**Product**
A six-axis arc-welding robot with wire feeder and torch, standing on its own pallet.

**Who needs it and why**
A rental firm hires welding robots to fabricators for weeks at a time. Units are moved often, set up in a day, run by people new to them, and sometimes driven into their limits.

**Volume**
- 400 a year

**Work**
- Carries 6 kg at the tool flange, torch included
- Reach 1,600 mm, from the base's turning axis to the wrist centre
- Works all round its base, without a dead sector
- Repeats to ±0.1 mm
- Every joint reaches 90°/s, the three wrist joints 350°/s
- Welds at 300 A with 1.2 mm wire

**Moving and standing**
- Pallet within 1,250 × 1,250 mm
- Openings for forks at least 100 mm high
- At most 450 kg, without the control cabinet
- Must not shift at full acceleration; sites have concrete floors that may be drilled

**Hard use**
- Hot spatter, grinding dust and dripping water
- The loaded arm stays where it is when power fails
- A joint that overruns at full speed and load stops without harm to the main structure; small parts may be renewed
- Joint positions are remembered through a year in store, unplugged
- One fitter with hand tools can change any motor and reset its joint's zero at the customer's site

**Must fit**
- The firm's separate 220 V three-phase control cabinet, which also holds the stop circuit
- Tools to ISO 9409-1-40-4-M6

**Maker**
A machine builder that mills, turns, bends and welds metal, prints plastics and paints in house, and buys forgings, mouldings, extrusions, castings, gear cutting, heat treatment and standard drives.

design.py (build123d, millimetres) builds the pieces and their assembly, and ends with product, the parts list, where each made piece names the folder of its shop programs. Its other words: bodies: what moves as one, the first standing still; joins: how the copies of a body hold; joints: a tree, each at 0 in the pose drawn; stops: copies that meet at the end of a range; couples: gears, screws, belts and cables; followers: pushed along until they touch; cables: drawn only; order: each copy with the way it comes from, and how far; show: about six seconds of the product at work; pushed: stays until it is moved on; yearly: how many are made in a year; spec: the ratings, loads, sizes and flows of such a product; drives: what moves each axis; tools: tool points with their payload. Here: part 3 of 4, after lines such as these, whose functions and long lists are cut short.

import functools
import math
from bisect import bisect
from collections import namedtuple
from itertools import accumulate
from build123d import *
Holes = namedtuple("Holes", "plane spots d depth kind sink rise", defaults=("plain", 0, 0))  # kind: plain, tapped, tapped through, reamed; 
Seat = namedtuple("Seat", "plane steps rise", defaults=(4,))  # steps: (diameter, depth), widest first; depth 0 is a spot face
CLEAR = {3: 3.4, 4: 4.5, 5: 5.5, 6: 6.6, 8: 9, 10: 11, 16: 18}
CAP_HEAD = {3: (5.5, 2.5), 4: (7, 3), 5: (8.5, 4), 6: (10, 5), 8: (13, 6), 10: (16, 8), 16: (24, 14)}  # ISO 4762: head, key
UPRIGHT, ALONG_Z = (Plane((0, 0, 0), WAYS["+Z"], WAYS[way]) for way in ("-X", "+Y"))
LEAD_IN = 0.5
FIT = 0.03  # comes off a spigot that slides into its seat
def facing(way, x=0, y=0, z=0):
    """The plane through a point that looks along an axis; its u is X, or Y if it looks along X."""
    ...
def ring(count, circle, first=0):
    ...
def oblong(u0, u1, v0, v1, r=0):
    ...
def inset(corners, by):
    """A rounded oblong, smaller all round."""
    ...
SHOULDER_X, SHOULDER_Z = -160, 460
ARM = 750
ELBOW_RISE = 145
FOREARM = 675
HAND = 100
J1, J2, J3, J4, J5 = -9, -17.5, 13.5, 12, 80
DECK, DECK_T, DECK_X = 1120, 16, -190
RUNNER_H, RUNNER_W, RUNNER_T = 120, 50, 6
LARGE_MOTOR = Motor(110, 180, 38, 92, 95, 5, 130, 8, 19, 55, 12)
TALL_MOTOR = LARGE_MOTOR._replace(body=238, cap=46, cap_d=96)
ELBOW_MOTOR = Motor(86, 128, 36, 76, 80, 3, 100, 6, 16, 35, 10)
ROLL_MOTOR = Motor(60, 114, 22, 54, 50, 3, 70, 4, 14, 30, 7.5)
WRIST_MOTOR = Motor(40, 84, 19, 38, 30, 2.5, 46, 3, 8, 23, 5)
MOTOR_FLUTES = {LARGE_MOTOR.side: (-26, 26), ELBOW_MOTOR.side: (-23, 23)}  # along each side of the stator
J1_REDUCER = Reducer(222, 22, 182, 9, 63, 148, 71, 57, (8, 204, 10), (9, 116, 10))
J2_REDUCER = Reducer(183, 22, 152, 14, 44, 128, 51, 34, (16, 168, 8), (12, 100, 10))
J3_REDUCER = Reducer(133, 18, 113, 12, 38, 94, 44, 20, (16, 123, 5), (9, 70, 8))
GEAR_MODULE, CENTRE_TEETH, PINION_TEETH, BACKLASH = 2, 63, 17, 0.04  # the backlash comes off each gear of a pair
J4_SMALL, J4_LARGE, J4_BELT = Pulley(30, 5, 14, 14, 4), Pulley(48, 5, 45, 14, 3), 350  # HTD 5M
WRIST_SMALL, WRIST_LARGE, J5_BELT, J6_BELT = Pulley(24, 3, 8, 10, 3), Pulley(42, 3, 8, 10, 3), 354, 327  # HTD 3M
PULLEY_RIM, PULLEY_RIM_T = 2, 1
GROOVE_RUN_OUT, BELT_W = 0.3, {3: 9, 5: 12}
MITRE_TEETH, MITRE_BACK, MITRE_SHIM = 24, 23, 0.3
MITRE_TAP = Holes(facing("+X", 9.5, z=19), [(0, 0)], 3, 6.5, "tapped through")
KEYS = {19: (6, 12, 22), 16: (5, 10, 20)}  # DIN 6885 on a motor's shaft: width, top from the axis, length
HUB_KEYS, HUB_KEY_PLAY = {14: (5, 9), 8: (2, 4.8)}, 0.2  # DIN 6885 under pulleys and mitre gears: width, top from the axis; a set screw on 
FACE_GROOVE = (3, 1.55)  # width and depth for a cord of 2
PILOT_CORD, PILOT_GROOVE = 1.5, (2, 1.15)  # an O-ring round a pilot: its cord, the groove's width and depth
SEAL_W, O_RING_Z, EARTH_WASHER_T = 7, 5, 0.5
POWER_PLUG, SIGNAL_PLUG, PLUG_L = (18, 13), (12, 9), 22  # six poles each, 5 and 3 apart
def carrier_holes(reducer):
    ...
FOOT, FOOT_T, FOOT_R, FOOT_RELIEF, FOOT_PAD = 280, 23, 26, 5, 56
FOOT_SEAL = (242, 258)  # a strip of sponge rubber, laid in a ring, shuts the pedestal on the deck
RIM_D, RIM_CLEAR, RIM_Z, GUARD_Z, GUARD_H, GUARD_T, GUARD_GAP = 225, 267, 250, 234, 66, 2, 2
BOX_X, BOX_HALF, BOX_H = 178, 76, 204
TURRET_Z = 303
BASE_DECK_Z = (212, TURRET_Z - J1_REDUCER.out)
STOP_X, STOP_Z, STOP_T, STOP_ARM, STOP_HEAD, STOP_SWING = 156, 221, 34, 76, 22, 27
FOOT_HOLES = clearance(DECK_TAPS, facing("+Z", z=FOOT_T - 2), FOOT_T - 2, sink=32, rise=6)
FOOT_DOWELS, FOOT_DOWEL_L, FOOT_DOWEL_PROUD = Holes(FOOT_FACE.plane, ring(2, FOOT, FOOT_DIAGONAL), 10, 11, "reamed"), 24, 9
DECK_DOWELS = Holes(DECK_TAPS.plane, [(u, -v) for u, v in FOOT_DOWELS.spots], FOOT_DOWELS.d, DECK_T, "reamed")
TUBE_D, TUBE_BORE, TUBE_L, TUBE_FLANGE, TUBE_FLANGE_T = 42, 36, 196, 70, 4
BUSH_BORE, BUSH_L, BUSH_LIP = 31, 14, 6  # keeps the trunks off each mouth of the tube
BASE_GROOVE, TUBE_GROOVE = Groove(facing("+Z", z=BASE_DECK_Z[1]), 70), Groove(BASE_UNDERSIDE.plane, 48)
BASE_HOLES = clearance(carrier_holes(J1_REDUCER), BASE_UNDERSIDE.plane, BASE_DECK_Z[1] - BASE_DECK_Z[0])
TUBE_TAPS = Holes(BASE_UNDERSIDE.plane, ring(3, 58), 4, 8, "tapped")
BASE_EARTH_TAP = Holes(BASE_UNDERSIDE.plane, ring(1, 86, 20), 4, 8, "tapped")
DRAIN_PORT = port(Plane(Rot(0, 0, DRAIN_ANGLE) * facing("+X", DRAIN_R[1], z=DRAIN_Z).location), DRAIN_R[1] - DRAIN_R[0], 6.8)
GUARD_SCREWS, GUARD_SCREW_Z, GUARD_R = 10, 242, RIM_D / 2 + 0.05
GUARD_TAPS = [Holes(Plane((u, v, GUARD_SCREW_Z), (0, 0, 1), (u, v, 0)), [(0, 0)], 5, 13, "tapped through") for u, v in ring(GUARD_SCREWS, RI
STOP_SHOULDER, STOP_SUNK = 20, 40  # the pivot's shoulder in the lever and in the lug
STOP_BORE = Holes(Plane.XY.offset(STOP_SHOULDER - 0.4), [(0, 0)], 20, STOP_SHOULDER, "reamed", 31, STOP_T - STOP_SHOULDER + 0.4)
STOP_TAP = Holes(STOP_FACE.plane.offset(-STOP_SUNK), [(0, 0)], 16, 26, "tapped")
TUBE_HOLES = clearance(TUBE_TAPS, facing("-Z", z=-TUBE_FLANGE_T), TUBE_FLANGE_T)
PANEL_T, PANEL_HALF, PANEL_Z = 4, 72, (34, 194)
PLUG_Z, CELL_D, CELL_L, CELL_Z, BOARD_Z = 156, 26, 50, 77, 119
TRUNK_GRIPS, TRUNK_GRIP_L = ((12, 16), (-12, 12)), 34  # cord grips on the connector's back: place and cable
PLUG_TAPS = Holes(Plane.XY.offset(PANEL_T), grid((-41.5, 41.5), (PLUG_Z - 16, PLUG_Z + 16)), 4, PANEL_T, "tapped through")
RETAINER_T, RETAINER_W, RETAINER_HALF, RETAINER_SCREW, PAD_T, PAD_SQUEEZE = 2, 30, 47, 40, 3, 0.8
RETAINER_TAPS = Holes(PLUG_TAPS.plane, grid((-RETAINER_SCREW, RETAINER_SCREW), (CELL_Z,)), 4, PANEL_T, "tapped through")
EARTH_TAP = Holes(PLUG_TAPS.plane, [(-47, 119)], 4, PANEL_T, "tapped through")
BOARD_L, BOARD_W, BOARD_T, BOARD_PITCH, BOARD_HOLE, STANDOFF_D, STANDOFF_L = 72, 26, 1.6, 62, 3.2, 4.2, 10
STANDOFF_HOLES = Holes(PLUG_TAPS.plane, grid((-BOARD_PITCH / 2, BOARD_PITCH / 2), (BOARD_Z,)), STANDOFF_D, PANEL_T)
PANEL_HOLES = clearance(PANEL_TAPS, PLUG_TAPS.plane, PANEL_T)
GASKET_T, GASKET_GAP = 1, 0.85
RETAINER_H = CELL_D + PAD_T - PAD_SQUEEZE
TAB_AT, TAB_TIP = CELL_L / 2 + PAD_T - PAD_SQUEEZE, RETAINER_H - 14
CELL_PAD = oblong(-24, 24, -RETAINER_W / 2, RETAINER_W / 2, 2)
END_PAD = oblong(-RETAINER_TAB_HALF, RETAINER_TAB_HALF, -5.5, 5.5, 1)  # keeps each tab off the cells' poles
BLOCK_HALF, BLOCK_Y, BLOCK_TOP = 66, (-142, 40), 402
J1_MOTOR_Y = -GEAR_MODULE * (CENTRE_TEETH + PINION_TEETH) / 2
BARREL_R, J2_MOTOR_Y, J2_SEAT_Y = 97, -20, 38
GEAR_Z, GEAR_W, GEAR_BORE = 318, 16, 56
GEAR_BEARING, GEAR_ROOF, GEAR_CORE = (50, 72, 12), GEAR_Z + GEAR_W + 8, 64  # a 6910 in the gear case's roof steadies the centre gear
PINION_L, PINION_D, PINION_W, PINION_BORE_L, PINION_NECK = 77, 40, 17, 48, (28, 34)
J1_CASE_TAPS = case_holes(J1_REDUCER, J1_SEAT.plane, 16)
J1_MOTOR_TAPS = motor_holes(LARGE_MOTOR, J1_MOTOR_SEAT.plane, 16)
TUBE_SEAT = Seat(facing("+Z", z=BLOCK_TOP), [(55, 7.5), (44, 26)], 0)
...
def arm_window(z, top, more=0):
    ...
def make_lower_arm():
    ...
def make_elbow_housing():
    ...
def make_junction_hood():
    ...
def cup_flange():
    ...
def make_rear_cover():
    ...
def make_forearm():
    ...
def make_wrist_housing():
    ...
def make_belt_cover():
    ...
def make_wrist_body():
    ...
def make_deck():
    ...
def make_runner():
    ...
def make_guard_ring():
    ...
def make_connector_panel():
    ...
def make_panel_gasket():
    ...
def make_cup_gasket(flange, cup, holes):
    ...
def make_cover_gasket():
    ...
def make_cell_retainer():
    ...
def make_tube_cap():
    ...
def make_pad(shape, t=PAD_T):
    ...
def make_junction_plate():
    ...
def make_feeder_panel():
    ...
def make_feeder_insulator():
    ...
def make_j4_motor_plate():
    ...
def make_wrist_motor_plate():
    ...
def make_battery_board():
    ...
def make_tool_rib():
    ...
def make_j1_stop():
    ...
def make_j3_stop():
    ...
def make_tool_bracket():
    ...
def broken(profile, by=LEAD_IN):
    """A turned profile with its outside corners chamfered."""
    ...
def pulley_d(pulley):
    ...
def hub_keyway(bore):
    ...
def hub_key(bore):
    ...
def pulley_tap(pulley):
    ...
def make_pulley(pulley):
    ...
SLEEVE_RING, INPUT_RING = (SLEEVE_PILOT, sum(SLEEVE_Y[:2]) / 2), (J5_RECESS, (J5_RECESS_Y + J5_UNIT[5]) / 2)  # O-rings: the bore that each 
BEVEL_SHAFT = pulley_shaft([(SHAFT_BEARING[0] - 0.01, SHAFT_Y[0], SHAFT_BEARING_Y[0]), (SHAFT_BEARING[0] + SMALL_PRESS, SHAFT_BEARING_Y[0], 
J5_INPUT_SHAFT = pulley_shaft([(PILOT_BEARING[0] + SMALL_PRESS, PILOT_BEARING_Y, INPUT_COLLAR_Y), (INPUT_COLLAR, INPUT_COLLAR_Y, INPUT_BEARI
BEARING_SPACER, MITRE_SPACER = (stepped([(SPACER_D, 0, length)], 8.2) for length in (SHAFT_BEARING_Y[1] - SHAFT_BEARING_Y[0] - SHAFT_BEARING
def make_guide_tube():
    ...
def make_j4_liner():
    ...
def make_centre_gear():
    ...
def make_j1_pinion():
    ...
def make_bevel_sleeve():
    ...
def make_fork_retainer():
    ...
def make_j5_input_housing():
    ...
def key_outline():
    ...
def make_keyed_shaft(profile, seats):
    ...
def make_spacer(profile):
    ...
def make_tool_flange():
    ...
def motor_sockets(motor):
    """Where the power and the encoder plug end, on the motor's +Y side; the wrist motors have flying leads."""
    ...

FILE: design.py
def make_motor(motor):
    half, reach, brake = motor.side / 2, motor.circle / math.sqrt(8), motor.body * 0.72
    relief = reach - CAP_HEAD[motor.screw][0] / 2 - 1
    with BuildPart() as case:
        prism(oblong(-half, half, -half, half, half / 9), 0, motor.body)
        for turn in range(0, 360, 90):
            prism(oblong(relief, 2 * half, relief, 2 * half, motor.screw * 0.7), motor.flange, motor.body, Plane.XY.rotated((0, 0, turn)), Mode.SUBTRACT)
            for v in MOTOR_FLUTES.get(motor.side, ()):
                prism(oblong(half - 1.5, half, v - 2, v + 2), motor.flange + 4, brake + 1.5, Plane.XY.rotated((0, 0, turn)), Mode.SUBTRACT)
        for z in (motor.flange + 4, brake):  # seams of end shield and brake
            prism(outline(oblong(*[-motor.side, motor.side] * 2)) - outline(oblong(*[1 - half, half - 1] * 2)), z, z + 1.5, mode=Mode.SUBTRACT)
        end, r = motor.body + motor.cap, motor.cap_d / 2
        spin([(0, motor.body), (r, motor.body), (r * 0.92, end, r / 6), (r * 0.55, end), (r * 0.52, end - 1.5), (0, end - 1.5)])  # encoder cap
        rods(motor.pilot - FIT, -motor.pilot_h, 0)
        for (x, y, z), d in zip(motor_sockets(motor), (half * 0.56, half * 0.46)):
            spin(stepped([(d, r * 0.8, y - 4), (d * 0.8, y - 4, y)]), facing("+Y", x, z=z))
        if motor.shaft in KEYS:  # the seam of the cap's lid, and four screws, each in a scallop
            spin(oblong(r * 0.6, r * 0.6 + 1.5, end - 1, end), mode=Mode.SUBTRACT)
            spots = ring(4, motor.cap_d - 12, 45)
            rods(14, end - 14, end, spots=spots, mode=Mode.SUBTRACT)
            rods(CAP_HEAD[4][0], end - 14, end - 10, spots=spots)
        spin(stepped([(motor.shaft + 0.1, -motor.pilot_h, motor.flange + 6), (half + 0.6, motor.flange + 6, brake), (motor.shaft + 0.1, brake, motor.body + 6)]), mode=Mode.SUBTRACT)
        rods(CLEAR[motor.screw], 0, motor.flange, spots=ring(4, motor.circle, 45), mode=Mode.SUBTRACT)
    return case.part


def make_rotor(motor):
    d, brake, tip = motor.shaft - 0.01, motor.body * 0.72, -motor.shaft_l
    with BuildPart() as rotor:
        spin(broken(stepped([(d, tip, motor.flange + 6.1), (motor.side / 2, motor.flange + 6.1, brake - 0.1), (d, brake - 0.1, motor.body + 5)])))
        if motor.shaft in KEYS:
            width, height, length = KEYS[motor.shaft]
            prism(oblong(0, height, 0.01 - width / 2, width / 2 - 0.01), -motor.pilot_h - 5 - length, -motor.pilot_h - 5)
            machine(shaft_tap(motor))
        else:
            prism(hub_key(motor.shaft), tip + 1, -motor.pilot_h - 6)
    return rotor.part


def shaft_tap(motor):
    return Holes(facing("-Z", z=-motor.shaft_l), [(0, 0)], KEYS[motor.shaft][0], 14, "tapped")


def make_reducer_case(reducer):
    count, circle, thread = reducer.case_ring
    with BuildPart() as case:
        spin(broken(stepped([(reducer.spigot - FIT, -reducer.spigot_l, 0), (reducer.flange, 0, reducer.flange_t), (reducer.spigot, reducer.flange_t, reducer.case_l)], reducer.carrier + 0.1)))
        rods(reducer.carrier + 8.1, 2, reducer.case_l - 8, mode=Mode.SUBTRACT)  # between the main bearings
        spin(oblong(reducer.spigot / 2 - 1.6, reducer.spigot, -O_RING_Z - 1.35, 1.35 - O_RING_Z), mode=Mode.SUBTRACT)
        rods(CLEAR[thread], 0, reducer.flange_t, spots=ring(count, circle, 180 / count), mode=Mode.SUBTRACT)
    return case.part


def make_reducer_carrier(reducer):
    d, inner = reducer.carrier - FIT, reducer.case_l - 8.05
    with BuildPart() as carrier:
        spin(broken(stepped([(d, 2 - reducer.spigot_l, 2.05), (reducer.carrier + 8, 2.05, inner), (d, inner, reducer.out)], reducer.bore)))
        if reducer == J1_REDUCER:  # the race of the hollow input
            rods(reducer.bore + 6, 51.95 + TURRET_Z - GEAR_Z, 60.05 + TURRET_Z - GEAR_Z, mode=Mode.SUBTRACT)
        machine(carrier_holes(reducer))
    return carrier.part


def make_j1_reducer_input():
    with BuildPart() as sleeve:
        spin(broken(stepped([(J1_REDUCER.bore + 5.9, -60, -52), (J1_REDUCER.bore - 0.1, -52, -7.9), (80, -7.9, 0), (GEAR_BORE - FIT, 0, 10)], TUBE_D + 2)))
        machine(GEAR_TAPS)
    return sleeve.part


def make_input_gear(motor, reducer, sleeve, length, screw):
    """The sun gear that comes with a cycloidal reducer, as it sits on its motor."""
    width, height, key = KEYS[motor.shaft]
    with BuildPart() as gear:
        spin(stepped([(reducer.bore - 6, 14 - length, -motor.shaft_l - 4), (sleeve, -motor.shaft_l - 4, -motor.pilot_h - 1)]))
        prism(gear_outline((reducer.bore - 3) / 14, 12), -length, 14 - length)
        spin(stepped([(CAP_HEAD[width][0] + 0.8, -length, 10 - motor.shaft_l - screw), (CLEAR[width], 10 - motor.shaft_l - screw, -motor.shaft_l), (motor.shaft, -motor.shaft_l, 0)]), mode=Mode.SUBTRACT)
        prism(oblong(0, height + 0.3, -width / 2, width / 2), -motor.pilot_h - 7 - key, 0, mode=Mode.SUBTRACT)
    return gear.part


def make_j4_reducer_case():
    with BuildPart() as case:
        spin(broken(stepped([(J4_UNIT[1] - FIT, 0, 23), (100, 23, 32), (110, 32, 42)], J4_UNIT[3] + 0.1)))
        rods(70.1, 10, 24, mode=Mode.SUBTRACT)
        machine(J4_FIXED_TAPS)
    return case.part


def make_j4_reducer_output():
    with BuildPart() as output:
        spin(broken(stepped([(J4_UNIT[0] - FIT, 24, J4_UNIT[2])], J4_UNIT[3] + 1)))
        spin(stepped([(100.1, 24, 31.95), (110.1, 31.95, 42.05)]), mode=Mode.SUBTRACT)  # crossed rollers
        machine(J4_OUTPUT_TAPS, LINER_TAPS)
    return output.part


def make_j4_wave_generator():
    d = J4_UNIT[3] - 0.02
    with BuildPart() as shaft:
        spin(broken(stepped([(d, J4_SHAFT_TAPS.plane.origin.Z, 10.1), (70, 10.1, 23.9), (d, 23.9, 42)], J4_SHAFT_BORE)))
        machine(J4_SHAFT_TAPS)
    return shaft.part


def make_j5_reducer_case():
    flange, case_d, output, face, seat, back = J5_UNIT
    with BuildPart() as case:
        spin(broken(stepped([(case_d - FIT, face + 3, seat), (flange, seat, back)])))
        spin(stepped([(output + 0.1, face, 31), (62.1, 31, 38), (output + 0.1, 38, J5_RECESS_Y)]), mode=Mode.SUBTRACT)
        machine(Seat(J5_INPUT_HOLES.plane, [(J5_RECESS, back - J5_RECESS_Y)], 0), J5_CASE_HOLES, J5_INPUT_TAPS)
    return case.part


def make_j5_reducer_output():
    with BuildPart() as output:
        spin(broken(stepped([(J5_UNIT[2] - FIT, J5_UNIT[3], 31.05), (62, 31.05, 37.95), (J5_UNIT[2], 37.95, 50.5)])))
        rods(50, 40, 51, mode=Mode.SUBTRACT)  # the flexspline's cup
        _, outside, width = PILOT_BEARING
        machine(Seat(Plane.XY.offset(PILOT_BEARING_Y + width), [(outside + 5, 0), (outside, width + END_PLAY), (outside - 3, width + 1.5)], 8), J5_OUTPUT_TAPS)
    return output.part


def make_j5_wave_generator():
    bore, foot = PILOT_BEARING[0], PILOT_BEARING_Y + PILOT_BEARING[2]
    with BuildPart() as plug:
        spin(broken(stepped([(bore + 2, foot, foot + 0.8), (18, foot + 0.8, 40.1), (49.9, 40.1, 50.5)], bore)))
        rods(INPUT_HUB + 2, INPUT_COLLAR_Y, J5_RECESS_Y, mode=Mode.SUBTRACT)
        prism(hub_keyway(bore), foot, INPUT_COLLAR_Y, mode=Mode.SUBTRACT)
    return plug.part


def make_j6_reducer_case():
    d, length, output, face = J6_UNIT
    with BuildPart() as case:
        spin(broken(stepped([(30, J6_SHOULDER_X - J6_SEAT_X + 1, 0), (d - FIT, 0, length), (49, length, face - 3)], 8.1)))
        spin(stepped([(output + 0.1, 3, 15), (47.1, 15, 22), (output + 0.1, 22, face)]), mode=Mode.SUBTRACT)
        machine(J6_CASE_HOLES)
    return case.part


def make_j6_reducer_output():
    with BuildPart() as output:
        spin(broken(stepped([(J6_UNIT[2], 3.5, 15.05), (47, 15.05, 21.95), (J6_UNIT[2] - FIT, 21.95, J6_UNIT[3])])))
        rods(38, 3, 13, mode=Mode.SUBTRACT)  # the flexspline's cup
        machine(J6_OUTPUT_TAPS)
    return output.part


def make_j6_wave_generator():
    tip, shoulder = SHAFT_Y[0] - J6_SEAT_X, J6_SHOULDER_X - J6_SEAT_X
    with BuildPart() as shaft:
        spin(broken(stepped([(7.99, tip, shoulder), (SPACER_D, shoulder, shoulder + 0.9), (7.99, shoulder + 0.9, 3.1), (37.9, 3.1, 12.9)])))
        prism(key_outline(), 0, KEY_W, Plane(Pos(0, 0, -J6_SEAT_X) * KEY_SEATS[0].location), Mode.SUBTRACT)
    return shaft.part


def make_shaft_key():
    with BuildPart() as key:
        prism(key_outline(), 0, KEY_W)
    return key.part


def make_mitre_gear():
    """Module 1; the cones' apex is the origin."""
    r, slant = MITRE_TEETH / 2, math.sqrt(0.5)
    side = flank(1, MITRE_TEETH / slant, BACKLASH)
    side = [(side[0][0] - 0.5, side[0][1]), *side[::2], side[-1]][:5]
    heel = [Vector(q * slant * math.cos(a / slant), q * slant * math.sin(a / slant), 0) for q, a in [(q, -a) for q, a in side] + side[::-1]]
    heel = [p + Vector(0, 0, 2 * r - p.X) for p in heel]
    tooth = Solid.make_loft([Wire.make_polygon([p * f for p in heel]) for f in (0.74, 1)], ruled=True)
    root = r - 1.25 * slant
    with BuildPart() as gear:
        spin([(4, 0.74 * (2 * r - root) + 1), (0.74 * root - 1, 0.74 * (2 * r - root) + 1), (0.73 * root, 0.73 * (2 * r - root)), (1.01 * root, 1.01 * (2 * r - root)), (9.5, 15), (9.5, MITRE_BACK), (6, MITRE_BACK), (6, SLEEVE_Y[0] - MITRE_SHIM), (4, SLEEVE_Y[0] - MITRE_SHIM)])
        with PolarLocations(0, MITRE_TEETH):
            add(tooth)
        prism(hub_keyway(SHAFT_BEARING[0]), 0, SLEEVE_Y[0], mode=Mode.SUBTRACT)
        machine(MITRE_TAP)
    return gear.part


def make_belt(small, large, distance):
    ra, rb, back = pulley_d(large) / 2, pulley_d(small) / 2, small.pitch * 0.36
    with BuildPart() as belt:
        prism(oval((0, 0), ra + back, (distance, 0), rb + back), PULLEY_RIM_T + 0.6, PULLEY_RIM_T + 0.6 + BELT_W[small.pitch])
        prism(oval((0, 0), ra, (distance, 0), rb), 0, 30, mode=Mode.SUBTRACT)
    return belt.part


def inner_ring_profile(bearing, play=0):
    bore, outside, width = bearing
    land, near, far = bore + (outside - bore) * 0.32 + 2 * play, width / 4 - play, width * 3 / 4 + play
    return stepped([(land, 0, near), (land + 8, near, far), (land, far, width)] if bearing in (GEAR_BEARING, FORK_BEARING) else [(land, 0, width)], bore)


def make_inner_ring(bearing):
    with BuildPart() as inner:
        spin(inner_ring_profile(bearing))
    return inner.part


def make_outer_ring(bearing):
    bore, outside, width = bearing
    with BuildPart() as outer:
        spin(broken(stepped([(outside, 0, width)], bore + 1), 0.3))
        spin(inner_ring_profile(bearing, 0.03), mode=Mode.SUBTRACT)
    return outer.part


def make_lip_seal(shaft, outside, width=SEAL_W):
    r, big = shaft / 2, outside / 2
    with BuildPart() as seal:
        spin([(r + 1, 0), (big, 0), (big, width), (big - 1.5, width), (big - 1.5, 1.5), (r + 2.5, 1.5), (r + 2.5, width - 1), (r, width - 1), (r, width - 2)])
    return seal.part


def make_tube_bush():
    r, lip = TUBE_BORE / 2, TUBE_D / 2 + 1
    with BuildPart() as bush:
        spin([(BUSH_BORE / 2, -BUSH_L, 1), (r - LEAD_IN, -BUSH_L), (r, 2 - BUSH_L), (r, 0), (lip, 0), (lip, BUSH_LIP, 1), (BUSH_BORE / 2, BUSH_LIP, 5)])
    return bush.part


def make_o_ring(d, cord=2):
    with BuildPart() as seal:
        Torus(d / 2, cord / 2)
    return seal.part


def make_screw(standard, d, length):
    head, key = CAP_HEAD[d]
    shank = [(0, -length), (0.38 * d, -length), (d / 2, 0.12 * d - length), (d / 2, 0)]
    with BuildPart() as screw:
        if standard == "ISO4762":
            top = d
            spin(shank + [(head / 2, 0), (head / 2, 0.9 * d), (head / 2 - 0.1 * d, d), (0, d)])
        elif standard == "ISO7380":
            top, key = 0.55 * d, 0.6 * d
            spin(shank + [(0.95 * d, 0), (0.95 * d, 0.08 * d), (0.75 * d, 0.36 * d), (0.4 * d, top), (0, top)])
        else:
            top, key = 0, d / 2
            spin(shank + [(0, 0)])
        prism(hexagon(key), top - 0.45 * d, top, mode=Mode.SUBTRACT)
    return screw.part


def make_stop_pivot():
    head = STOP_SUNK + STOP_SHOULDER
    with BuildPart() as screw:
        spin(broken(stepped([(STOP_TAP.d, -22, 0), (STOP_BORE.d - 0.04, 0, head), (30, head, head + 14)])))
        prism(hexagon(10), head + 6, head + 14, mode=Mode.SUBTRACT)
    return screw.part


def make_round(steps, bore=0):
    """A washer, pin, standoff, cell, plug or fitting."""
    with BuildPart() as part:
        spin(broken(stepped(steps, bore), 0.4))
    return part.part


def make_buffer(d, height):
    return make_round([(BUFFER_STUD[0], -BUFFER_STUD[1], 0), (d, 0, height)])


def make_cover_plug():
    return make_round([(11, -COVER_WALL - 1.5, -COVER_WALL), (PEEP_HOLES.d, -COVER_WALL, 0), (14, 0, 1.5)])


def make_gland(thread, length, across_flats, height, bore):
    with BuildPart() as gland:
        prism(hexagon(across_flats), 0, height * 0.3)
        spin([(0, -length), (thread / 2, -length), (thread / 2, 0), (across_flats * 0.48, 0), (across_flats * 0.48, height, (across_flats * 0.96 - bore) * 0.3), (0, height)])
        rods(bore, -length, height, mode=Mode.SUBTRACT)
    return gland.part


def make_lock_nut(thread, across_flats, height):
    with BuildPart() as nut:
        prism(hexagon(across_flats), 0, height)
        rods(thread, 0, height, mode=Mode.SUBTRACT)
    return nut.part


def make_grommet(z, t=1.5, top=180):
    wall = (arm_window(z, top, 3 * t) - arm_window(z, top, -0.05)) & body(ARM_ROWS, at=ALONG_Z)
    with BuildPart() as grommet:
        add(arm_window(z, top, 2 * t) - arm_window(z, top, -t))
        add(body(ARM_ROWS, -t, at=ALONG_Z), mode=Mode.INTERSECT)
        add(body(ARM_ROWS, ARM_WALL + t, at=ALONG_Z), mode=Mode.SUBTRACT)
        add(wall, mode=Mode.SUBTRACT)
    return grommet.part


def make_harness_clamp():
    with BuildPart() as clamp:
        prism(HARNESS_CLAMP, 0, HARNESS_CLAMP_H)
        prism(HARNESS_GRIP, -10, 10, facing("-Y", z=HARNESS_CLAMP_H / 2), Mode.SUBTRACT)
        rods(CLEAR[5], 0, HARNESS_CLAMP_H, spots=HARNESS_TAPS[0].spots, mode=Mode.SUBTRACT)
    return clamp.part


def make_base_connector():
    with BuildPart() as plug:
        prism(oblong(-46.5, 46.5, -21.5, 21.5, 4), 0, 4)
        prism(oblong(-36.5, 36.5, -21.5, 21.5, 5), 4, 29)
        add(boss(oblong(-36, 36, -21, 21, 7), 44, 5, Plane.XY.offset(29), 3))
        prism(oblong(-32, 32, -17, 17, 3), -16, 0)
        for u, d in TRUNK_GRIPS:
            rods(d + 8, -TRUNK_GRIP_L, 0, spots=[(u, 0)])
        for v in (-24, 21.5):  # locking levers
            prism(oblong(-30, 30, v, v + 2.5), 12, 38)
        rods(CLEAR[4], 0, 4, spots=[(u, v - PLUG_Z) for u, v in PLUG_TAPS.spots], mode=Mode.SUBTRACT)
    return plug.part


def make_cable_entry():
    with BuildPart() as frame:
        prism(ENTRY_FLANGE, 0, ENTRY_T, ENTRY_TAPS.plane)
        prism(inset(JUNCTION_CUT, 0.5), -ENTRY_PROUD, BRACKET_T, JUNCTION_FACE.plane)
        machine(ENTRY_HOLES, *[Holes(ENTRY_HOLES.plane, [entry.grommet], entry.d, ENTRY_T + BRACKET_T + ENTRY_PROUD) for entry in ENTRIES.values()])
    return frame.part


def plug_outline(size, u=0, v=0):
    return oblong(u - size[0] / 2, u + size[0] / 2, v - size[1] / 2, v + size[1] / 2, 1.5)


def make_connector_block():
    with BuildPart() as block:
        prism(oblong(*SOCKET_Y, *SOCKET_Z, 2), 0, SOCKET_H, BLOCK_TAPS.plane)
        for *_, (x, z), size in [*ENTRIES.values(), (BOX_EARTH_PLUG_AT, EARTH_PLUG)]:
            prism(plug_outline(size), 0, PLUG_L, facing("+Y", x, SOCKET_Y[1], z))
        machine(BLOCK_HOLES)
    return block.part


def make_wrist_coupler():
    with BuildPart() as coupler:
        prism(COUPLER, *COUPLER_Z)
        for turn in (0, 180):
            prism(bent(COUPLER_LEG, COUPLER_LEG_T), -COUPLER_LEG_HALF, COUPLER_LEG_HALF, Plane.YZ.rotated((0, 0, turn)))
        for spots in COUPLER_PLUGS:
            for size, spot in zip((POWER_PLUG, SIGNAL_PLUG), spots):
                prism(plug_outline(size, *spot), COUPLER_Z[0] - PLUG_L, COUPLER_Z[1] + PLUG_L)
        machine(COUPLER_HOLES)
    return coupler.part


def make_wire_feeder():
    side, (front, back) = FEEDER_THREADS.plane, FEEDER_ROLLS
    with BuildPart() as feeder:
        prism(oblong(58, 134, 182, 274, 3), -29, 0, side)  # valves for gas and air
        prism(oblong(122, 216, 163, 247, 8), -16, 0, side)  # foot
        rods(60, -112, 0, side, [(184, 215)])  # motor, encoder and gearbox
        prism(oblong(-21, 21, -86, 12, 4), front, back, WIRE_LINE)  # roll housing
        spin(stepped([(20, 0, front), (14, front, back + 14)]), WIRE_LINE)  # insulated outlet with the torch socket; inlet for the conduit from the cell's wire drum
        rods(WIRE_WAY, 0, back + 14, WIRE_LINE, mode=Mode.SUBTRACT)
        machine(FEEDER_THREADS)
    return feeder.part


def wire_way():
    """From the inlet straight on, and round one bend into the torch's axis."""
    a, start, along = math.radians(INLET_ANGLE), INLET.origin, -INLET.z_dir
    bend = start + along * ((-start.X - WIRE_BEND * (1 - math.cos(a))) / math.sin(a))
    end = Vector(0, 0, bend.Z + WIRE_BEND * math.sin(a))
    return Wire([Edge.make_line(start, bend), Edge.make_tangent_arc(bend, along, end), Edge.make_line(end, (0, 0, TORCH_L))])


def make_torch():
    with BuildPart() as torch:
        rods(TORCH_D + 2, -30, 0, INLET)
        prism(oblong(-9, 9, 0, 24, 3), -11, 0, INLET)
        rods(6, 0, BARB_L, INLET, INLET_BARBS)
        split(bisect_by=Plane.XY, keep=Keep.BOTTOM)
        spin(broken(stepped([(13, -98, -62), (20, -62, -44), (TORCH_D + 3, -44, 0), (TORCH_D - FIT, 0, 46), (TORCH_D - 2, 46, 98), (14, 98, TORCH_L)])))
        prism(TORCH_FIN, -FIN_HALF, FIN_HALF, Plane.XZ)
        for nipple in NIPPLES:
            spin(stepped([(7, 0, 16), (9, 16, NIPPLE_L)]), nipple)
        machine(HOSE_TAP)
        sweep(Face(Wire.make_circle(WIRE_WAY / 2, INLET)), wire_way(), mode=Mode.SUBTRACT)
        rods(6, TORCH_L - 10, TORCH_L, mode=Mode.SUBTRACT)
    return torch.part


# ---------------------------------------------------------------- Where things stand

BASE = Pos(0, 0, RUNNER_H + DECK_T)
TURRET = BASE * Rot(0, 0, J1)
LOWER = TURRET * Pos(SHOULDER_X, 0, SHOULDER_Z) * Rot(0, -J2, 0)
ELBOW = LOWER * Pos(0, 0, ARM) * Rot(0, -J3, 0)
FORE = ELBOW * Pos(0, 0, ELBOW_RISE) * Rot(J4, 0, 0)
WRIST = FORE * Pos(-FOREARM, 0, 0)
BEND = WRIST * Rot(0, -J5, 0)
FLIP = Rot(180, 0, 0)


def on(frame, way, x=0, y=0, z=0, turn=0):
    return frame * facing(way, x, y, z).location * Rot(0, 0, turn)


FLANGE = on(BEND, "-X", -HAND, turn=-90)
PANEL = on(BASE, "+X", BOX_X + GASKET_GAP)
RETAINER = PANEL * Pos(0, CELL_Z) * FLIP
BOARD = PANEL * Pos(0, BOARD_Z, PANEL_T - STANDOFF_L) * FLIP
J1_UNIT_AT = on(TURRET, "-Z", z=TURRET_Z)
J1_GEAR_AT = on(TURRET, "+Z", z=GEAR_Z, turn=-90)
J1_MOTOR_AT = on(TURRET, "+Z", y=J1_MOTOR_Y, z=BLOCK_TOP, turn=180)
PINION_AT = on(TURRET, "+Z", y=J1_MOTOR_Y, z=GEAR_Z, turn=-90)
J2_UNIT_AT = TURRET * J2_CASE_TAPS.plane.location
HOOD_AT = TURRET * HOOD_TAPS.plane.offset(GASKET_GAP).location
J2_MOTOR_AT = TURRET * J2_MOTOR_SEAT.plane.location
J3_UNIT_AT = ELBOW * J3_SEAT.plane.location
J3_MOTOR_AT = ELBOW * J3_MOTOR_SEAT.plane.location
J4_UNIT_AT = on(ELBOW, "-X", J4_SEAT_X, z=ELBOW_RISE)
J4_OUTPUT_AT = on(FORE, "-X", J4_SEAT_X)
LINER_AT = J4_OUTPUT_AT * Pos(0, 0, J4_UNIT[2]) * FLIP
J4_PLATE_AT = ELBOW * J4_PLATE_TAPS.plane.location
J4_MOTOR_AT = J4_PLATE_AT * Pos(0, 0, J4_PLATE_T) * Rot(0, 0, 180)
J4_LARGE_AT = on(ELBOW, "+X", J4_PULLEY_X, z=ELBOW_RISE)
J4_SMALL_AT = on(ELBOW, "-X", J4_PULLEY_X + J4_SMALL.width + 1.5 * PULLEY_RIM_T, z=J4_MOTOR_Z, turn=180)
CUP_AT = ELBOW * REAR_FACE.plane.offset(GASKET_GAP).location
FAR, NEAR = (on(WRIST, way) for way in SIDES)

COVERS_AT = [WRIST * face.plane.offset(GASKET_GAP).location for face in CHEEK_FACES]
PLATES_AT = [side * Pos(x, WRIST_MOTOR_V, PLATE_Y) for side, x in ((FAR, J5_MOTOR_X), (NEAR, J6_MOTOR_X))]
WRIST_MOTORS_AT = [at * FLIP * Rot(0, 0, -90) for at in PLATES_AT]
SLEEVE_AT = on(BEND, "-Y")
SHAFT_AT = SLEEVE_AT * Rot(0, 0, 180 / MITRE_TEETH)
WRIST_ROTORS_AT = [at * FLIP * Rot(0, 0, 180) for at in PLATES_AT]
SMALL_PULLEYS_AT = [at * Pos(0, 0, PLATE_Y - PULLEY_Y - WRIST_SMALL.width - 2 * PULLEY_RIM_T) for at in WRIST_ROTORS_AT] + [SHAFT_AT * Pos(0, 0, PULLEY_Y)]  # each belt runs between an outer and an inner rim
MITRES_AT = [SHAFT_AT, on(BEND, "-X")]
J6_UNIT_AT = BEND * J6_CASE_TAPS.plane.location
SHEET_AT = on(ELBOW, "-Y", y=PAD_Y)
TORCH_AT = FLANGE * Pos(TOOL_REACH, 0)
INLET_AT = TORCH_AT * INLET.location
TUBE_CAP_AT = TURRET * TUBE_SEAT.plane.location
J3_STOP_AT = LOWER * J3_STOP_TAPS.plane.location
ARM_CLAMPS_AT, ELBOW_CLAMP_AT = [LOWER * pad.plane.location for pad in HARNESS_PADS], ELBOW * ELBOW_PAD.plane.location
COUPLER_AT = WRIST * COUPLER_TAPS.plane.location


def heads(frames, *patterns, lift=0):
    """A place at each hole, for a screw whose head bears lift above the holes' plane."""
    return [frame * holes.plane.location * Pos(u, v, lift) for frame in (frames if isinstance(frames, list) else [frames]) for holes in patterns for u, v in holes.spots]


def on_key(frames, holes, bore, length):
    """Set screws whose points bear on a shaft's key."""
    return heads(frames, holes, lift=HUB_KEYS[bore][1] + length - holes.plane.origin.X)


GEAR_SCREWS_AT = [PINION_AT * Pos(0, 0, 7) * FLIP, *heads(J2_MOTOR_AT, shaft_tap(LARGE_MOTOR), lift=30), *heads(J3_MOTOR_AT, shaft_tap(ELBOW_MOTOR), lift=50)]
IN_GROOVE = Pos(0, 0, -FACE_GROOVE[1] / 2)
EARTHS_AT = {  # bare metal, with a serrated washer on each
    "panel": heads(PANEL, EARTH_TAP)[0],
    "panel nut": heads(PANEL, EARTH_TAP, lift=-PANEL_T)[0] * FLIP,
    "pedestal": heads(BASE, BASE_EARTH_TAP)[0],
    "arm": heads(LOWER, ARM_EARTH_TAP)[0],
    "box": heads(TURRET, BOX_EARTH_TAP, lift=-BRACKET_T)[0] * FLIP,
    "box nut": heads(TURRET, BOX_EARTH_TAP)[0],
    "hood": heads(HOOD_AT, HOOD_EARTH_TAP)[0],
    "turret": heads(TURRET, TURRET_EARTH_TAP)[0],
    "elbow": heads(ELBOW, ELBOW_EARTH_TAP)[0],
    "wrist": heads(WRIST, WRIST_EARTH_TAP)[0],
}
EARTH_HEADS_AT = {name: at * Pos(0, 0, EARTH_WASHER_T) for name, at in EARTHS_AT.items()}
J2_BUFFERS_AT, J3_BUFFERS_AT = heads(TURRET, *J2_BUFFER_TAPS), heads(J3_STOP_AT, *J3_BUFFER_TAPS)

# Cap screws are class 12.9. All screws go in with medium threadlocker and the grease plugs with thread sealant; neither is listed as a join
CAP, BUTTON, SET = "ISO4762", "ISO7380", "ISO4026"
SCREWS = {  # standard, thread, length, the body (or each copy's), places
    "Foot bolt": (CAP, 16, 40, "base", heads(BASE, FOOT_HOLES, lift=3)),
    "J1 carrier screw": (CAP, 10, 35, "base", heads(BASE, BASE_HOLES)),
    "Guide tube screw": (CAP, 4, 10, "base", heads(BASE, TUBE_TAPS, lift=TUBE_FLANGE_T)),
    "Guard screw": (BUTTON, 5, 10, "base", heads(BASE, *GUARD_TAPS, lift=GUARD_R + GUARD_T - RIM_D / 2)),
    "Panel screw": (CAP, 5, 12, "base", heads(PANEL, PANEL_HOLES)),
    "Connector screw": (CAP, 4, 8, "base", heads(PANEL, PLUG_TAPS, lift=4)),
    "Earth screw": (CAP, 4, 12, "base", [EARTH_HEADS_AT["panel"]]),
    "Pedestal earth screw": (CAP, 4, 6, "base", [EARTH_HEADS_AT["pedestal"]]),
    "Drain plug": (SET, 8, 8, "base", heads(BASE, DRAIN_PORT[0], lift=-1)),
    "Retainer screw": (BUTTON, 4, 6, "base", [RETAINER * Pos(u, 0, RETAINER_T) for u, _ in RETAINER_TAPS.spots]),
    "Board screw": (CAP, 3, 6, "base", [BOARD * Pos(u, 0, BOARD_T) for u, _ in STANDOFF_HOLES.spots]),
    "J1 case screw": (CAP, 10, 35, "turret", heads(TURRET, J1_CASE_TAPS, lift=J1_REDUCER.flange_t)),
    "Centre gear screw": (CAP, 5, 22, "J1 input", heads(J1_GEAR_AT, GEAR_HOLES)),
    "J1 motor screw": (CAP, 8, 25, "turret", heads(TURRET, J1_MOTOR_TAPS, lift=TALL_MOTOR.flange)),
    "J1 pinion screw": (CAP, 6, 35, "J1 rotor", [GEAR_SCREWS_AT[0] * Pos(0, 0, 1)]),
    "J2 case screw": (CAP, 8, 35, "turret", heads(TURRET, J2_CASE_TAPS, lift=J2_REDUCER.flange_t)),
    "J2 motor screw": (CAP, 8, 25, "turret", heads(TURRET, J2_MOTOR_TAPS, lift=LARGE_MOTOR.flange)),
    "J2 gear screw": (CAP, 6, 40, "J2 rotor", [GEAR_SCREWS_AT[1] * Pos(0, 0, 1)]),
    "Turret grease plug": (SET, 8, 8, "turret", heads(TURRET, *[thread for thread, _ in TURRET_PORTS], lift=-1)),
    "Tube cap screw": (CAP, 4, 20, "turret", heads(TUBE_CAP_AT, TUBE_CAP_HOLES)),
    "Junction screw": (CAP, 6, 16, "turret", heads(TURRET, JUNCTION_HOLES)),
    "Entry screw": (CAP, 4, 8, "turret", heads(TURRET, ENTRY_HOLES)),
    "Block screw": (CAP, 4, 60, "turret", heads(TURRET, BLOCK_HOLES)),
    "Hood screw": (BUTTON, 4, 10, "turret", heads(HOOD_AT, HOOD_HOLES)),
    "Box earth screw": (CAP, 4, 12, "turret", [EARTH_HEADS_AT["box"]]),
    "Hood earth screw": (CAP, 4, 6, "turret", [EARTH_HEADS_AT["hood"]]),
    "Turret earth screw": (CAP, 4, 8, "turret", [EARTH_HEADS_AT["turret"]]),
    "J2 carrier screw": (CAP, 10, 35, "lower arm", heads(LOWER, SHOULDER_HOLES)),
    "J3 carrier screw": (CAP, 8, 30, "lower arm", heads(LOWER, ELBOW_HOLES)),
    "Arm grease plug": (SET, 8, 8, "lower arm", heads(LOWER, *ARM_PORTS, lift=-1)),
    "Harness screw": (CAP, 5, 35, "lower arm", heads(LOWER, *HARNESS_TAPS, lift=HARNESS_CLAMP_H)),
    "Arm earth screw": (CAP, 4, 8, "lower arm", [EARTH_HEADS_AT["arm"]]),
    "J3 stop screw": (CAP, 8, 35, "lower arm", heads(J3_STOP_AT, J3_STOP_HOLES)),
    "J3 case screw": (CAP, 5, 30, "elbow", heads(ELBOW, J3_CASE_TAPS, lift=J3_REDUCER.flange_t)),
    "J3 motor screw": (CAP, 6, 20, "elbow", heads(ELBOW, J3_MOTOR_TAPS, lift=ELBOW_MOTOR.flange)),
    "J3 gear screw": (CAP, 5, 60, "J3 rotor", [GEAR_SCREWS_AT[2] * Pos(0, 0, 1)]),
    "Elbow grease plug": (SET, 8, 8, "elbow", heads(ELBOW, *[thread for thread, _ in ELBOW_PORTS], ELBOW_VENT, lift=-1)),
    "Elbow clamp screw": (CAP, 5, 35, "elbow", heads(ELBOW, ELBOW_PAD_TAPS, lift=HARNESS_CLAMP_H)),
    "Elbow earth screw": (CAP, 4, 8, "elbow", [EARTH_HEADS_AT["elbow"]]),
    "J4 case screw": (CAP, 5, 20, "elbow", heads(ELBOW, J4_HOLES)),
    "J4 plate screw": (CAP, 4, 12, "elbow", heads(ELBOW, J4_PLATE_TAPS, lift=J4_PLATE_T)),
    "J4 motor screw": (CAP, 4, 12, "elbow", heads(J4_PLATE_AT, J4_MOTOR_TAPS, lift=ROLL_MOTOR.flange)),
    "J4 pulley screw": (CAP, 3, 10, "J4 input", heads(J4_LARGE_AT, J4_WEB_HOLES)),
    "J4 set screw": (SET, 4, 10, "J4 rotor", on_key(J4_SMALL_AT, pulley_tap(J4_SMALL), J4_SMALL.bore, 10)),
    "Rear cover screw": (CAP, 4, 12, "elbow", heads(CUP_AT, CUP_HOLES)),
    "Feeder panel screw": (CAP, 8, 20, "elbow", heads(ELBOW, SHEET_LEG_HOLES)),
    "Feeder screw": (CAP, 5, 20, "elbow", heads(ELBOW, SHEET_HOLES[0], lift=BUSH_HEAD)),
    "Liner screw": (CAP, 4, 10, "forearm", heads(LINER_AT, TUBE_HOLES)),
    "Forearm screw": (CAP, 5, 20, "forearm", [at * FLIP for at in heads(FORE, CONE_HOLES, lift=-CONE_FLANGE_T)]),
    "Collar screw": (CAP, 5, 30, "forearm", heads(WRIST, COLLAR_TAPS, lift=COLLAR_T)),
    "J5 case screw": (CAP, 5, 12, "forearm", heads(FAR, J5_CASE_HOLES)),
    "J5 input screw": (BUTTON, 3, 10, "forearm", heads(FAR, J5_INPUT_HOLES)),
    "Wrist plate screw": (CAP, 4, 10, "forearm", heads(WRIST, *PLATE_TAPS, lift=PLATE_T)),
    "Wrist motor screw": (CAP, 3, 8, "forearm", heads(WRIST_MOTORS_AT, WRIST_MOTOR_TAPS, lift=WRIST_MOTOR.flange - PLATE_T)),
    "Coupler screw": (CAP, 3, 8, "forearm", heads(COUPLER_AT, COUPLER_HOLES)),
    "Wrist earth screw": (CAP, 4, 8, "forearm", [EARTH_HEADS_AT["wrist"]]),
    "Belt cover screw": (CAP, 4, 16, "forearm", heads(COVERS_AT, COVER_HOLES)),
    "Blanking screw": (BUTTON, 4, 5, "forearm", heads(COVERS_AT, CLIP_TAPS)),
    "Pulley set screw": (SET, 3, 4, ["J5 rotor", "J6 rotor", "bevel shaft", "J5 input"], on_key(SMALL_PULLEYS_AT + [FAR * Pos(0, 0, PULLEY_Y)], pulley_tap(WRIST_SMALL), WRIST_SMALL.bore, 4)),
    "J5 output screw": (CAP, 5, 12, "wrist", [at * FLIP for at in heads(BEND, BODY_HOLES, lift=-BODY_HOLES.depth)]),
    "Sleeve screw": (CAP, 3, 30, "wrist", heads(SLEEVE_AT, SLEEVE_HOLES, lift=FORK_RETAINER_T)),
    "Wrist grease plug": (SET, 8, 8, "wrist", heads(BEND, *[thread for thread, _ in BODY_PORTS], lift=-1)),
    "Mitre set screw": (SET, 3, 4, ["bevel shaft", "J6 input"], on_key(MITRES_AT, MITRE_TAP, SHAFT_BEARING[0], 4)),
    "J6 case screw": (CAP, 3, 30, "wrist", heads(J6_UNIT_AT, J6_CASE_HOLES)),
    "Flange screw": (CAP, 3, 16, "flange", heads(FLANGE, FLANGE_HOLES)),
    "Tool screw": (CAP, 6, 20, "flange", heads(FLANGE, TOOL_HOLES)),
    "Clamp screw": (CAP, 6, 20, "flange", heads(FLANGE, CLAMP_HOLE)),
}


def screws(name):
    screw = make_screw(*SCREWS[name][:3])
    return [at * screw for at in SCREWS[name][4]]


def copies(piece, places):
    return [at * piece for at in places]


if __name__ == "__main__":
    assembly = Compound(children=[
        Pos(0, 0, RUNNER_H) * make_deck(),  # Deck-1
        *copies(make_runner(), [Plane((DECK_X + k * DECK / 2, 0, RUNNER_H / 2), (0, 0, 1), (0, 1 if k < 0 else -1, 0)).location for k in (-1, 0, 1)]),  # Runner
        BASE * make_pedestal(),  # Pedestal-1
        BASE * make_round([(FOOT_SEAL[1], 0, FOOT_RELIEF + PAD_SQUEEZE)], FOOT_SEAL[0]),  # Foot seal-1
        *copies(make_round([(FOOT_DOWELS.d, 0, FOOT_DOWEL_L)]), heads(Pos(0, 0, RUNNER_H), DECK_DOWELS, lift=FOOT_DOWEL_PROUD - FOOT_DOWEL_L)),  # Foot dowel
        *copies(make_round([(30, 0, 3)], 17), heads(BASE, FOOT_HOLES)),  # Foot washer
        BASE * make_guard_ring(),  # Guard ring-1
        BASE * Pos(0, 0, BASE_DECK_Z[0]) * make_guide_tube(),  # Guide tube-1
        *copies(make_tube_bush(), [on(BASE, "-Z", z=BASE_DECK_Z[0] - TUBE_FLANGE_T), on(BASE, "+Z", z=BASE_DECK_Z[0] + TUBE_L)]),  # Tube bush
        on(BASE, "+X", STOP_X + 0.2, z=STOP_Z, turn=STOP_SWING) * make_j1_stop(),  # J1 stop-1
        BASE * STOP_TAP.plane.location * make_stop_pivot(),  # Stop pivot-1
        on(BASE, "+X", BOX_X) * make_panel_gasket(),  # Panel gasket-1
        PANEL * make_connector_panel(),  # Connector panel-1
        PANEL * Pos(0, PLUG_Z, PANEL_T) * make_base_connector(),  # Base connector-1
        *copies(make_round([(CELL_D, -CELL_L / 2, CELL_L / 2)]), [on(RETAINER, "+Y", k * CELL_D / 2, z=CELL_D / 2) for k in (-1, 1)]),  # Encoder cell
        RETAINER * make_cell_retainer(),  # Cell retainer-1
        RETAINER * Pos(0, 0, RETAINER_H - PAD_T) * make_pad(CELL_PAD),  # Cell pad-1
        *copies(make_pad(END_PAD), [on(RETAINER, way, y=y, z=TAB_TIP + 5.5) for way, y in (("+Y", -TAB_AT), ("-Y", TAB_AT))]),  # Cell end pad
        *copies(make_round([(STANDOFF_D, 0, STANDOFF_L)], 3), [at * FLIP for at in heads(PANEL, STANDOFF_HOLES)]),  # Standoff
        BOARD * make_battery_board(),  # Battery board-1
        on(BASE, "-Z", z=TURRET_Z) * make_reducer_carrier(J1_REDUCER),  # J1 reducer carrier-1
        J1_UNIT_AT * make_reducer_case(J1_REDUCER),  # J1 reducer case-1
        J1_GEAR_AT * make_j1_reducer_input(),  # J1 reducer input-1
        J1_UNIT_AT * Pos(0, 0, -O_RING_Z) * make_o_ring(J1_REDUCER.spigot - 2),  # J1 O-ring-1
        J1_GEAR_AT * make_centre_gear(),  # Centre gear-1
        on(TURRET, "+Z", z=GEAR_ROOF) * make_inner_ring(GEAR_BEARING),  # Gear bearing inner-1
        on(TURRET, "+Z", z=GEAR_ROOF) * make_outer_ring(GEAR_BEARING),  # Gear bearing outer-1
        TURRET * make_turret(),  # Turret-1
        *copies(make_buffer(J2_BUFFER_D, J2_BUFFER_H), J2_BUFFERS_AT),  # J2 buffer
        on(TURRET, "-Z", z=BLOCK_TOP - 0.5) * make_lip_seal(TUBE_D, 55),  # Tube seal-1
        TUBE_CAP_AT * make_tube_cap(),  # Tube cap-1
        J1_MOTOR_AT * Pos(0, 0, -7) * FLIP * make_lip_seal(PINION_D, 55),  # J1 seal-1
        J2_MOTOR_AT * Pos(0, 0, -7) * FLIP * make_lip_seal(32, 47),  # J2 seal-1
        J1_MOTOR_AT * make_motor(TALL_MOTOR),  # J1 motor-1
        J1_MOTOR_AT * Rot(0, 0, 90) * make_rotor(TALL_MOTOR),  # J1 rotor-1
        PINION_AT * make_j1_pinion(),  # J1 pinion-1
        TURRET * make_junction_plate(),  # Junction plate-1
        HOOD_AT * Pos(0, 0, -GASKET_GAP) * make_cup_gasket(HOOD_FLANGE, HOOD, HOOD_HOLES),  # Junction gasket-1
        HOOD_AT * make_junction_hood(),  # Junction hood-1
        TURRET * make_cable_entry(),  # Cable entry-1
        TURRET * make_connector_block(),  # Connector block-1
        J2_UNIT_AT * make_reducer_case(J2_REDUCER),  # J2 reducer case-1
        on(LOWER, "+Y", y=J2_SEAT_Y) * make_reducer_carrier(J2_REDUCER),  # J2 reducer carrier-1
        J2_UNIT_AT * Pos(0, 0, -O_RING_Z) * make_o_ring(J2_REDUCER.spigot - 2),  # J2 O-ring-1
        J2_MOTOR_AT * make_motor(LARGE_MOTOR),  # J2 motor-1
        J2_MOTOR_AT * make_rotor(LARGE_MOTOR),  # J2 rotor-1
        J2_MOTOR_AT * make_input_gear(LARGE_MOTOR, J2_REDUCER, 32, 94, 40),  # J2 input gear-1
        LOWER * make_lower_arm(),  # Lower arm-1
        *copies(make_harness_clamp(), [*ARM_CLAMPS_AT, ELBOW_CLAMP_AT]),  # Harness clamp
        LOWER * make_grommet(ARM_WINDOWS[0]),  # Lower grommet-1
        LOWER * make_grommet(ARM_WINDOWS[1]),  # Upper grommet-1
        J3_STOP_AT * make_j3_stop(),  # J3 stop-1
        *copies(make_buffer(J3_BUFFER_D, J3_BUFFER_H), J3_BUFFERS_AT),  # J3 buffer
        *copies(make_round([(J3_STOP_DOWELS[0].d, 0, 20)]), heads(LOWER, J3_STOP_DOWELS[0], lift=-10)),  # J3 stop dowel
        on(LOWER, "+Y", y=J3_SEAT_Y, z=ARM) * make_reducer_carrier(J3_REDUCER),  # J3 reducer carrier-1
        J3_UNIT_AT * make_reducer_case(J3_REDUCER),  # J3 reducer case-1
        J3_UNIT_AT * Pos(0, 0, -O_RING_Z) * make_o_ring(J3_REDUCER.spigot - 2),  # J3 O-ring-1
        ELBOW * make_elbow_housing(),  # Elbow housing-1
        J3_MOTOR_AT * Pos(0, 0, -4) * FLIP * make_lip_seal(28, 42),  # J3 seal-1
        J3_MOTOR_AT * make_motor(ELBOW_MOTOR),  # J3 motor-1
        J3_MOTOR_AT * make_rotor(ELBOW_MOTOR),  # J3 rotor-1
        J3_MOTOR_AT * make_input_gear(ELBOW_MOTOR, J3_REDUCER, 28, 94, 60),  # J3 input gear-1
        *copies(make_round([(10, 0, 1)], 6.2), GEAR_SCREWS_AT[:2]),  # Gear washer
        GEAR_SCREWS_AT[2] * make_round([(9, 0, 1)], 5.2),  # J3 gear washer-1
        *copies(make_o_ring(BASE_GROOVE.d), [frame * groove.plane.location * IN_GROOVE for frame, groove in ((BASE, BASE_GROOVE), (LOWER, SHOULDER_GROOVE))]),  # Large face ring
        *copies(make_o_ring(TUBE_GROOVE.d), [frame * groove.plane.location * IN_GROOVE for frame, groove in ((BASE, TUBE_GROOVE), (LOWER, ELBOW_GROOVE))]),  # Small face ring
        J4_UNIT_AT * make_j4_reducer_case(),  # J4 reducer case-1
        J4_OUTPUT_AT * make_j4_reducer_output(),  # J4 reducer output-1
        J4_UNIT_AT * make_j4_wave_generator(),  # J4 wave generator-1
        J4_LARGE_AT * make_pulley(J4_LARGE),  # J4 driven pulley-1
        J4_SMALL_AT * make_pulley(J4_SMALL),  # J4 motor pulley-1
        J4_LARGE_AT * Rot(0, 0, 90) * make_belt(J4_SMALL, J4_LARGE, J4_MOTOR_Z - ELBOW_RISE),  # J4 belt-1
        J4_PLATE_AT * make_j4_motor_plate(),  # J4 motor plate-1
        J4_MOTOR_AT * make_motor(ROLL_MOTOR),  # J4 motor-1
        J4_MOTOR_AT * make_rotor(ROLL_MOTOR),  # J4 rotor-1
        CUP_AT * Pos(0, 0, -GASKET_GAP) * make_cup_gasket(cup_flange(), CUP, CUP_HOLES),  # Rear gasket-1
        CUP_AT * make_rear_cover(),  # Rear cover-1
        heads(CUP_AT, CUP_GLANDS[0])[0] * make_gland(CUP_GLANDS[0].d, 8, 29, 24, ENTRIES["wrist power"].d),  # Power gland-1
        heads(CUP_AT, CUP_GLANDS[1])[0] * make_gland(CUP_GLANDS[1].d, 8, 24, 22, ENTRIES["wrist signal"].d),  # Harness gland-1
        LINER_AT * make_j4_liner(),  # J4 liner-1
        FORE * make_forearm(),  # Forearm-1
        heads(FORE, COLLAR_DOWEL, lift=-8)[0] * make_round([(5, 0, 16)]),  # Collar dowel-1
        WRIST * make_wrist_housing(),  # Wrist housing-1
        *copies(make_cover_gasket(), [at * Pos(0, 0, -GASKET_GAP) for at in COVERS_AT]),  # Cover gasket
        *copies(make_belt_cover(), COVERS_AT),  # Belt cover
        *copies(make_cover_plug(), heads(COVERS_AT, PEEP_HOLES)[::2]),  # Cover plug
        *copies(make_cover_plug(), heads(COVERS_AT, PEEP_HOLES)[1::2]),  # Pale cover plug
        *copies(make_wrist_motor_plate(), PLATES_AT),  # Wrist motor plate
        *copies(make_motor(WRIST_MOTOR), WRIST_MOTORS_AT),  # Wrist motor
        *copies(make_rotor(WRIST_MOTOR), WRIST_ROTORS_AT),  # Wrist rotor
        COUPLER_AT * make_wrist_coupler(),  # Wrist coupler-1
        *copies(make_pulley(WRIST_SMALL), SMALL_PULLEYS_AT),  # Wrist pulley
        FAR * Pos(0, 0, PULLEY_Y) * make_pulley(WRIST_LARGE),  # J5 driven pulley-1
        FAR * Pos(0, 0, PULLEY_Y) * Rot(0, 0, math.degrees(math.atan2(WRIST_MOTOR_V, J5_MOTOR_X))) * make_belt(WRIST_SMALL, WRIST_LARGE, math.hypot(WRIST_MOTOR_V, J5_MOTOR_X)),  # J5 belt-1
        NEAR * Pos(0, 0, PULLEY_Y) * Rot(0, 0, math.degrees(math.atan2(WRIST_MOTOR_V, J6_MOTOR_X))) * make_belt(WRIST_SMALL, WRIST_SMALL, math.hypot(WRIST_MOTOR_V, J6_MOTOR_X)),  # J6 belt-1
        FAR * make_j5_reducer_case(),  # J5 reducer case-1
        on(BEND, "+Y") * make_j5_reducer_output(),  # J5 reducer output-1
        FAR * make_j5_wave_generator(),  # J5 wave generator-1
        FAR * make_keyed_shaft(J5_INPUT_SHAFT, INPUT_KEY_SEATS),  # J5 input shaft-1
        FAR * Pos(0, 0, PILOT_BEARING_Y) * make_inner_ring(PILOT_BEARING),  # Pilot bearing inner-1
        FAR * Pos(0, 0, PILOT_BEARING_Y) * make_outer_ring(PILOT_BEARING),  # Pilot bearing outer-1
        FAR * Pos(0, 0, INPUT_BEARING_Y) * make_inner_ring(INPUT_BEARING),  # Input bearing inner-1
        FAR * Pos(0, 0, INPUT_BEARING_Y) * make_outer_ring(INPUT_BEARING),  # Input bearing outer-1
        FAR * make_j5_input_housing(),  # J5 input housing-1

        FAR * Pos(0, 0, INPUT_RING[1]) * make_o_ring(INPUT_RING[0] - PILOT_GROOVE[1], PILOT_CORD),  # J5 O-ring-1
        FAR * Pos(0, 0, J5_UNIT[5]) * FLIP * make_lip_seal(*INPUT_SEAL),  # J5 seal-1
        BEND * make_wrist_body(),  # Wrist body-1
        *copies(make_o_ring(BODY_GROOVES[0].d), [BEND * groove.plane.location * IN_GROOVE for groove in BODY_GROOVES]),  # Wrist face ring
        SLEEVE_AT * make_bevel_sleeve(),  # Bevel sleeve-1
        SLEEVE_AT * Pos(0, 0, SLEEVE_RING[1]) * make_o_ring(SLEEVE_RING[0] - PILOT_GROOVE[1], PILOT_CORD),  # Sleeve O-ring-1
        SLEEVE_AT * Pos(0, 0, FORK_BEARING_Y) * make_inner_ring(FORK_BEARING),  # Fork bearing inner-1
        NEAR * Pos(0, 0, FORK_BEARING_Y) * make_outer_ring(FORK_BEARING),  # Fork bearing outer-1
        SLEEVE_AT * Pos(0, 0, FORK_RETAINER_Y) * make_fork_retainer(),  # Fork retainer-1
        *copies(make_inner_ring(SHAFT_BEARING), [SHAFT_AT * Pos(0, 0, y) for y in SHAFT_BEARING_Y]),  # Shaft bearing inner
        *copies(make_outer_ring(SHAFT_BEARING), [SLEEVE_AT * Pos(0, 0, y) for y in SHAFT_BEARING_Y]),  # Shaft bearing outer
        SHAFT_AT * make_keyed_shaft(BEVEL_SHAFT, KEY_SEATS),  # Bevel shaft-1
        *copies(make_shaft_key(), [SHAFT_AT * seat.location for seat in KEY_SEATS] + [MITRES_AT[1] * KEY_SEATS[0].location] + [FAR * seat.location for seat in INPUT_KEY_SEATS]),  # Shaft key
        SLEEVE_AT * Pos(0, 0, SLEEVE_Y[2] - 0.5) * FLIP * make_lip_seal(SPACER_D, SHAFT_BEARING[1], BEVEL_SEAL_W),  # Bevel seal-1
        SHAFT_AT * Pos(0, 0, SHAFT_BEARING_Y[0] + SHAFT_BEARING[2]) * make_spacer(BEARING_SPACER),  # Bearing spacer-1
        *copies(make_mitre_gear(), MITRES_AT),  # Mitre gear
        *copies(make_round([(SPACER_D, -MITRE_SHIM, 0)], 8.1), [at * Pos(0, 0, SLEEVE_Y[0]) for at in MITRES_AT]),  # Mitre shim
        MITRES_AT[1] * Pos(0, 0, SLEEVE_Y[0]) * make_spacer(MITRE_SPACER),  # Mitre spacer-1
        J6_UNIT_AT * make_j6_reducer_case(),  # J6 reducer case-1
        J6_UNIT_AT * make_j6_reducer_output(),  # J6 reducer output-1
        J6_UNIT_AT * make_j6_wave_generator(),  # J6 wave generator-1
        FLANGE * make_tool_flange(),  # Tool flange-1
        heads(FLANGE, FLANGE_DOWEL, lift=-8)[0] * make_round([(6, 0, 14)]),  # Tool dowel-1
        FLANGE * make_tool_bracket(),  # Tool bracket-1
        on(FLANGE, "-Y", y=RIB_T / 2, z=TOOL_T) * make_tool_rib(),  # Tool rib-1
        TORCH_AT * make_torch(),  # Torch-1
        FLANGE * Pos(TOOL_REACH, 0, TORCH_L) * make_round([(6, -8, 0), (7, 0, TIP_L - 12), (5, TIP_L - 12, TIP_L)], 1.4),  # Contact tube-1
        INLET_AT * make_gland(HOSE_TAP.d, 10, 27, FITTING_H, 8),  # Hose fitting-1
        ELBOW * make_feeder_panel(),  # Feeder panel-1
        ELBOW * make_feeder_insulator(),  # Feeder insulator-1
        *copies(make_round([(INSULATOR_HOLES.d - 0.2, -SHEET_T - 2, 0), (12, 0, BUSH_HEAD)], 5.2), heads(ELBOW, SHEET_HOLES[0])),  # Feeder bush
        ELBOW * make_wire_feeder(),  # Wire feeder-1
        *copies(make_gland(12, 12, 15, 26, 6), [SHEET_AT * Pos(*spot) for spot in GAS_PORTS]),  # Gas union
        *copies(make_lock_nut(12, 17, 4), [SHEET_AT * Pos(*spot, -SHEET_T) * FLIP for spot in GAS_PORTS]),  # Gas union nut
        SHEET_AT * Pos(*WELD_PORT) * make_gland(25, 12, 33, 18, 14),  # Weld socket-1
        SHEET_AT * Pos(*WELD_PORT, -SHEET_T) * FLIP * make_lock_nut(25, 30, 5),  # Weld socket nut-1
        *screws("Foot bolt"),  # Foot bolt
        *screws("J1 carrier screw"),  # J1 carrier screw
        *screws("Guide tube screw"),  # Guide tube screw
        *screws("Guard screw"),  # Guard screw
        *screws("Panel screw"),  # Panel screw
        *screws("Connector screw"),  # Connector screw
        *screws("Earth screw"),  # Earth screw
        *copies(make_lock_nut(4, 7, 3.2), [EARTH_HEADS_AT["panel nut"], EARTH_HEADS_AT["box nut"]]),  # Earth nut
        *copies(make_round([(8, 0, EARTH_WASHER_T)], 4.3), EARTHS_AT.values()),  # Earth washer
        *screws("Pedestal earth screw"),  # Pedestal earth screw
        *screws("Drain plug"),  # Drain plug
        *screws("Retainer screw"),  # Retainer screw
        *screws("Board screw"),  # Board screw
        *screws("J1 case screw"),  # J1 case screw
        *screws("Centre gear screw"),  # Centre gear screw
        *screws("J1 motor screw"),  # J1 motor screw
        *screws("J1 pinion screw"),  # J1 pinion screw
        *screws("J2 case screw"),  # J2 case screw
        *screws("J2 motor screw"),  # J2 motor screw
        *screws("J2 gear screw"),  # J2 gear screw
        *screws("Turret grease plug"),  # Turret grease plug
        *screws("Tube cap screw"),  # Tube cap screw
        *screws("Junction screw"),  # Junction screw
        *screws("Entry screw"),  # Entry screw
        *screws("Block screw"),  # Block screw
        *screws("Hood screw"),  # Hood screw
        *screws("Box earth screw"),  # Box earth screw
        *screws("Hood earth screw"),  # Hood earth screw
        *screws("Turret earth screw"),  # Turret earth screw
        *screws("J2 carrier screw"),  # J2 carrier screw
        *screws("J3 carrier screw"),  # J3 carrier screw
        *screws("Arm grease plug"),  # Arm grease plug
        *screws("Harness screw"),  # Harness screw
        *screws("Arm earth screw"),  # Arm earth screw
        *screws("J3 stop screw"),  # J3 stop screw
        *screws("J3 case screw"),  # J3 case screw
        *screws("J3 motor screw"),  # J3 motor screw
        *screws("J3 gear screw"),  # J3 gear screw
        *screws("Elbow grease plug"),  # Elbow grease plug
        *screws("Elbow clamp screw"),  # Elbow clamp screw
        *screws("Elbow earth screw"),  # Elbow earth screw
        *screws("J4 case screw"),  # J4 case screw
        *screws("J4 plate screw"),  # J4 plate screw
        *screws("J4 motor screw"),  # J4 motor screw
        *screws("J4 pulley screw"),  # J4 pulley screw
        *screws("J4 set screw"),  # J4 set screw
        *screws("Rear cover screw"),  # Rear cover screw
        *screws("Feeder panel screw"),  # Feeder panel screw
        *screws("Feeder screw"),  # Feeder screw
        *screws("Liner screw"),  # Liner screw
        *screws("Forearm screw"),  # Forearm screw
        *screws("Collar screw"),  # Collar screw
        *screws("J5 case screw"),  # J5 case screw
        *screws("J5 input screw"),  # J5 input screw
        *screws("Wrist plate screw"),  # Wrist plate screw
        *screws("Wrist motor screw"),  # Wrist motor screw
        *screws("Coupler screw"),  # Coupler screw
        *screws("Wrist earth screw"),  # Wrist earth screw
        *screws("Belt cover screw"),  # Belt cover screw
        *screws("Blanking screw"),  # Blanking screw
        *screws("Pulley set screw"),  # Pulley set screw
        *screws("J5 output screw"),  # J5 output screw
        *screws("Sleeve screw"),  # Sleeve screw
        *screws("Wrist grease plug"),  # Wrist grease plug
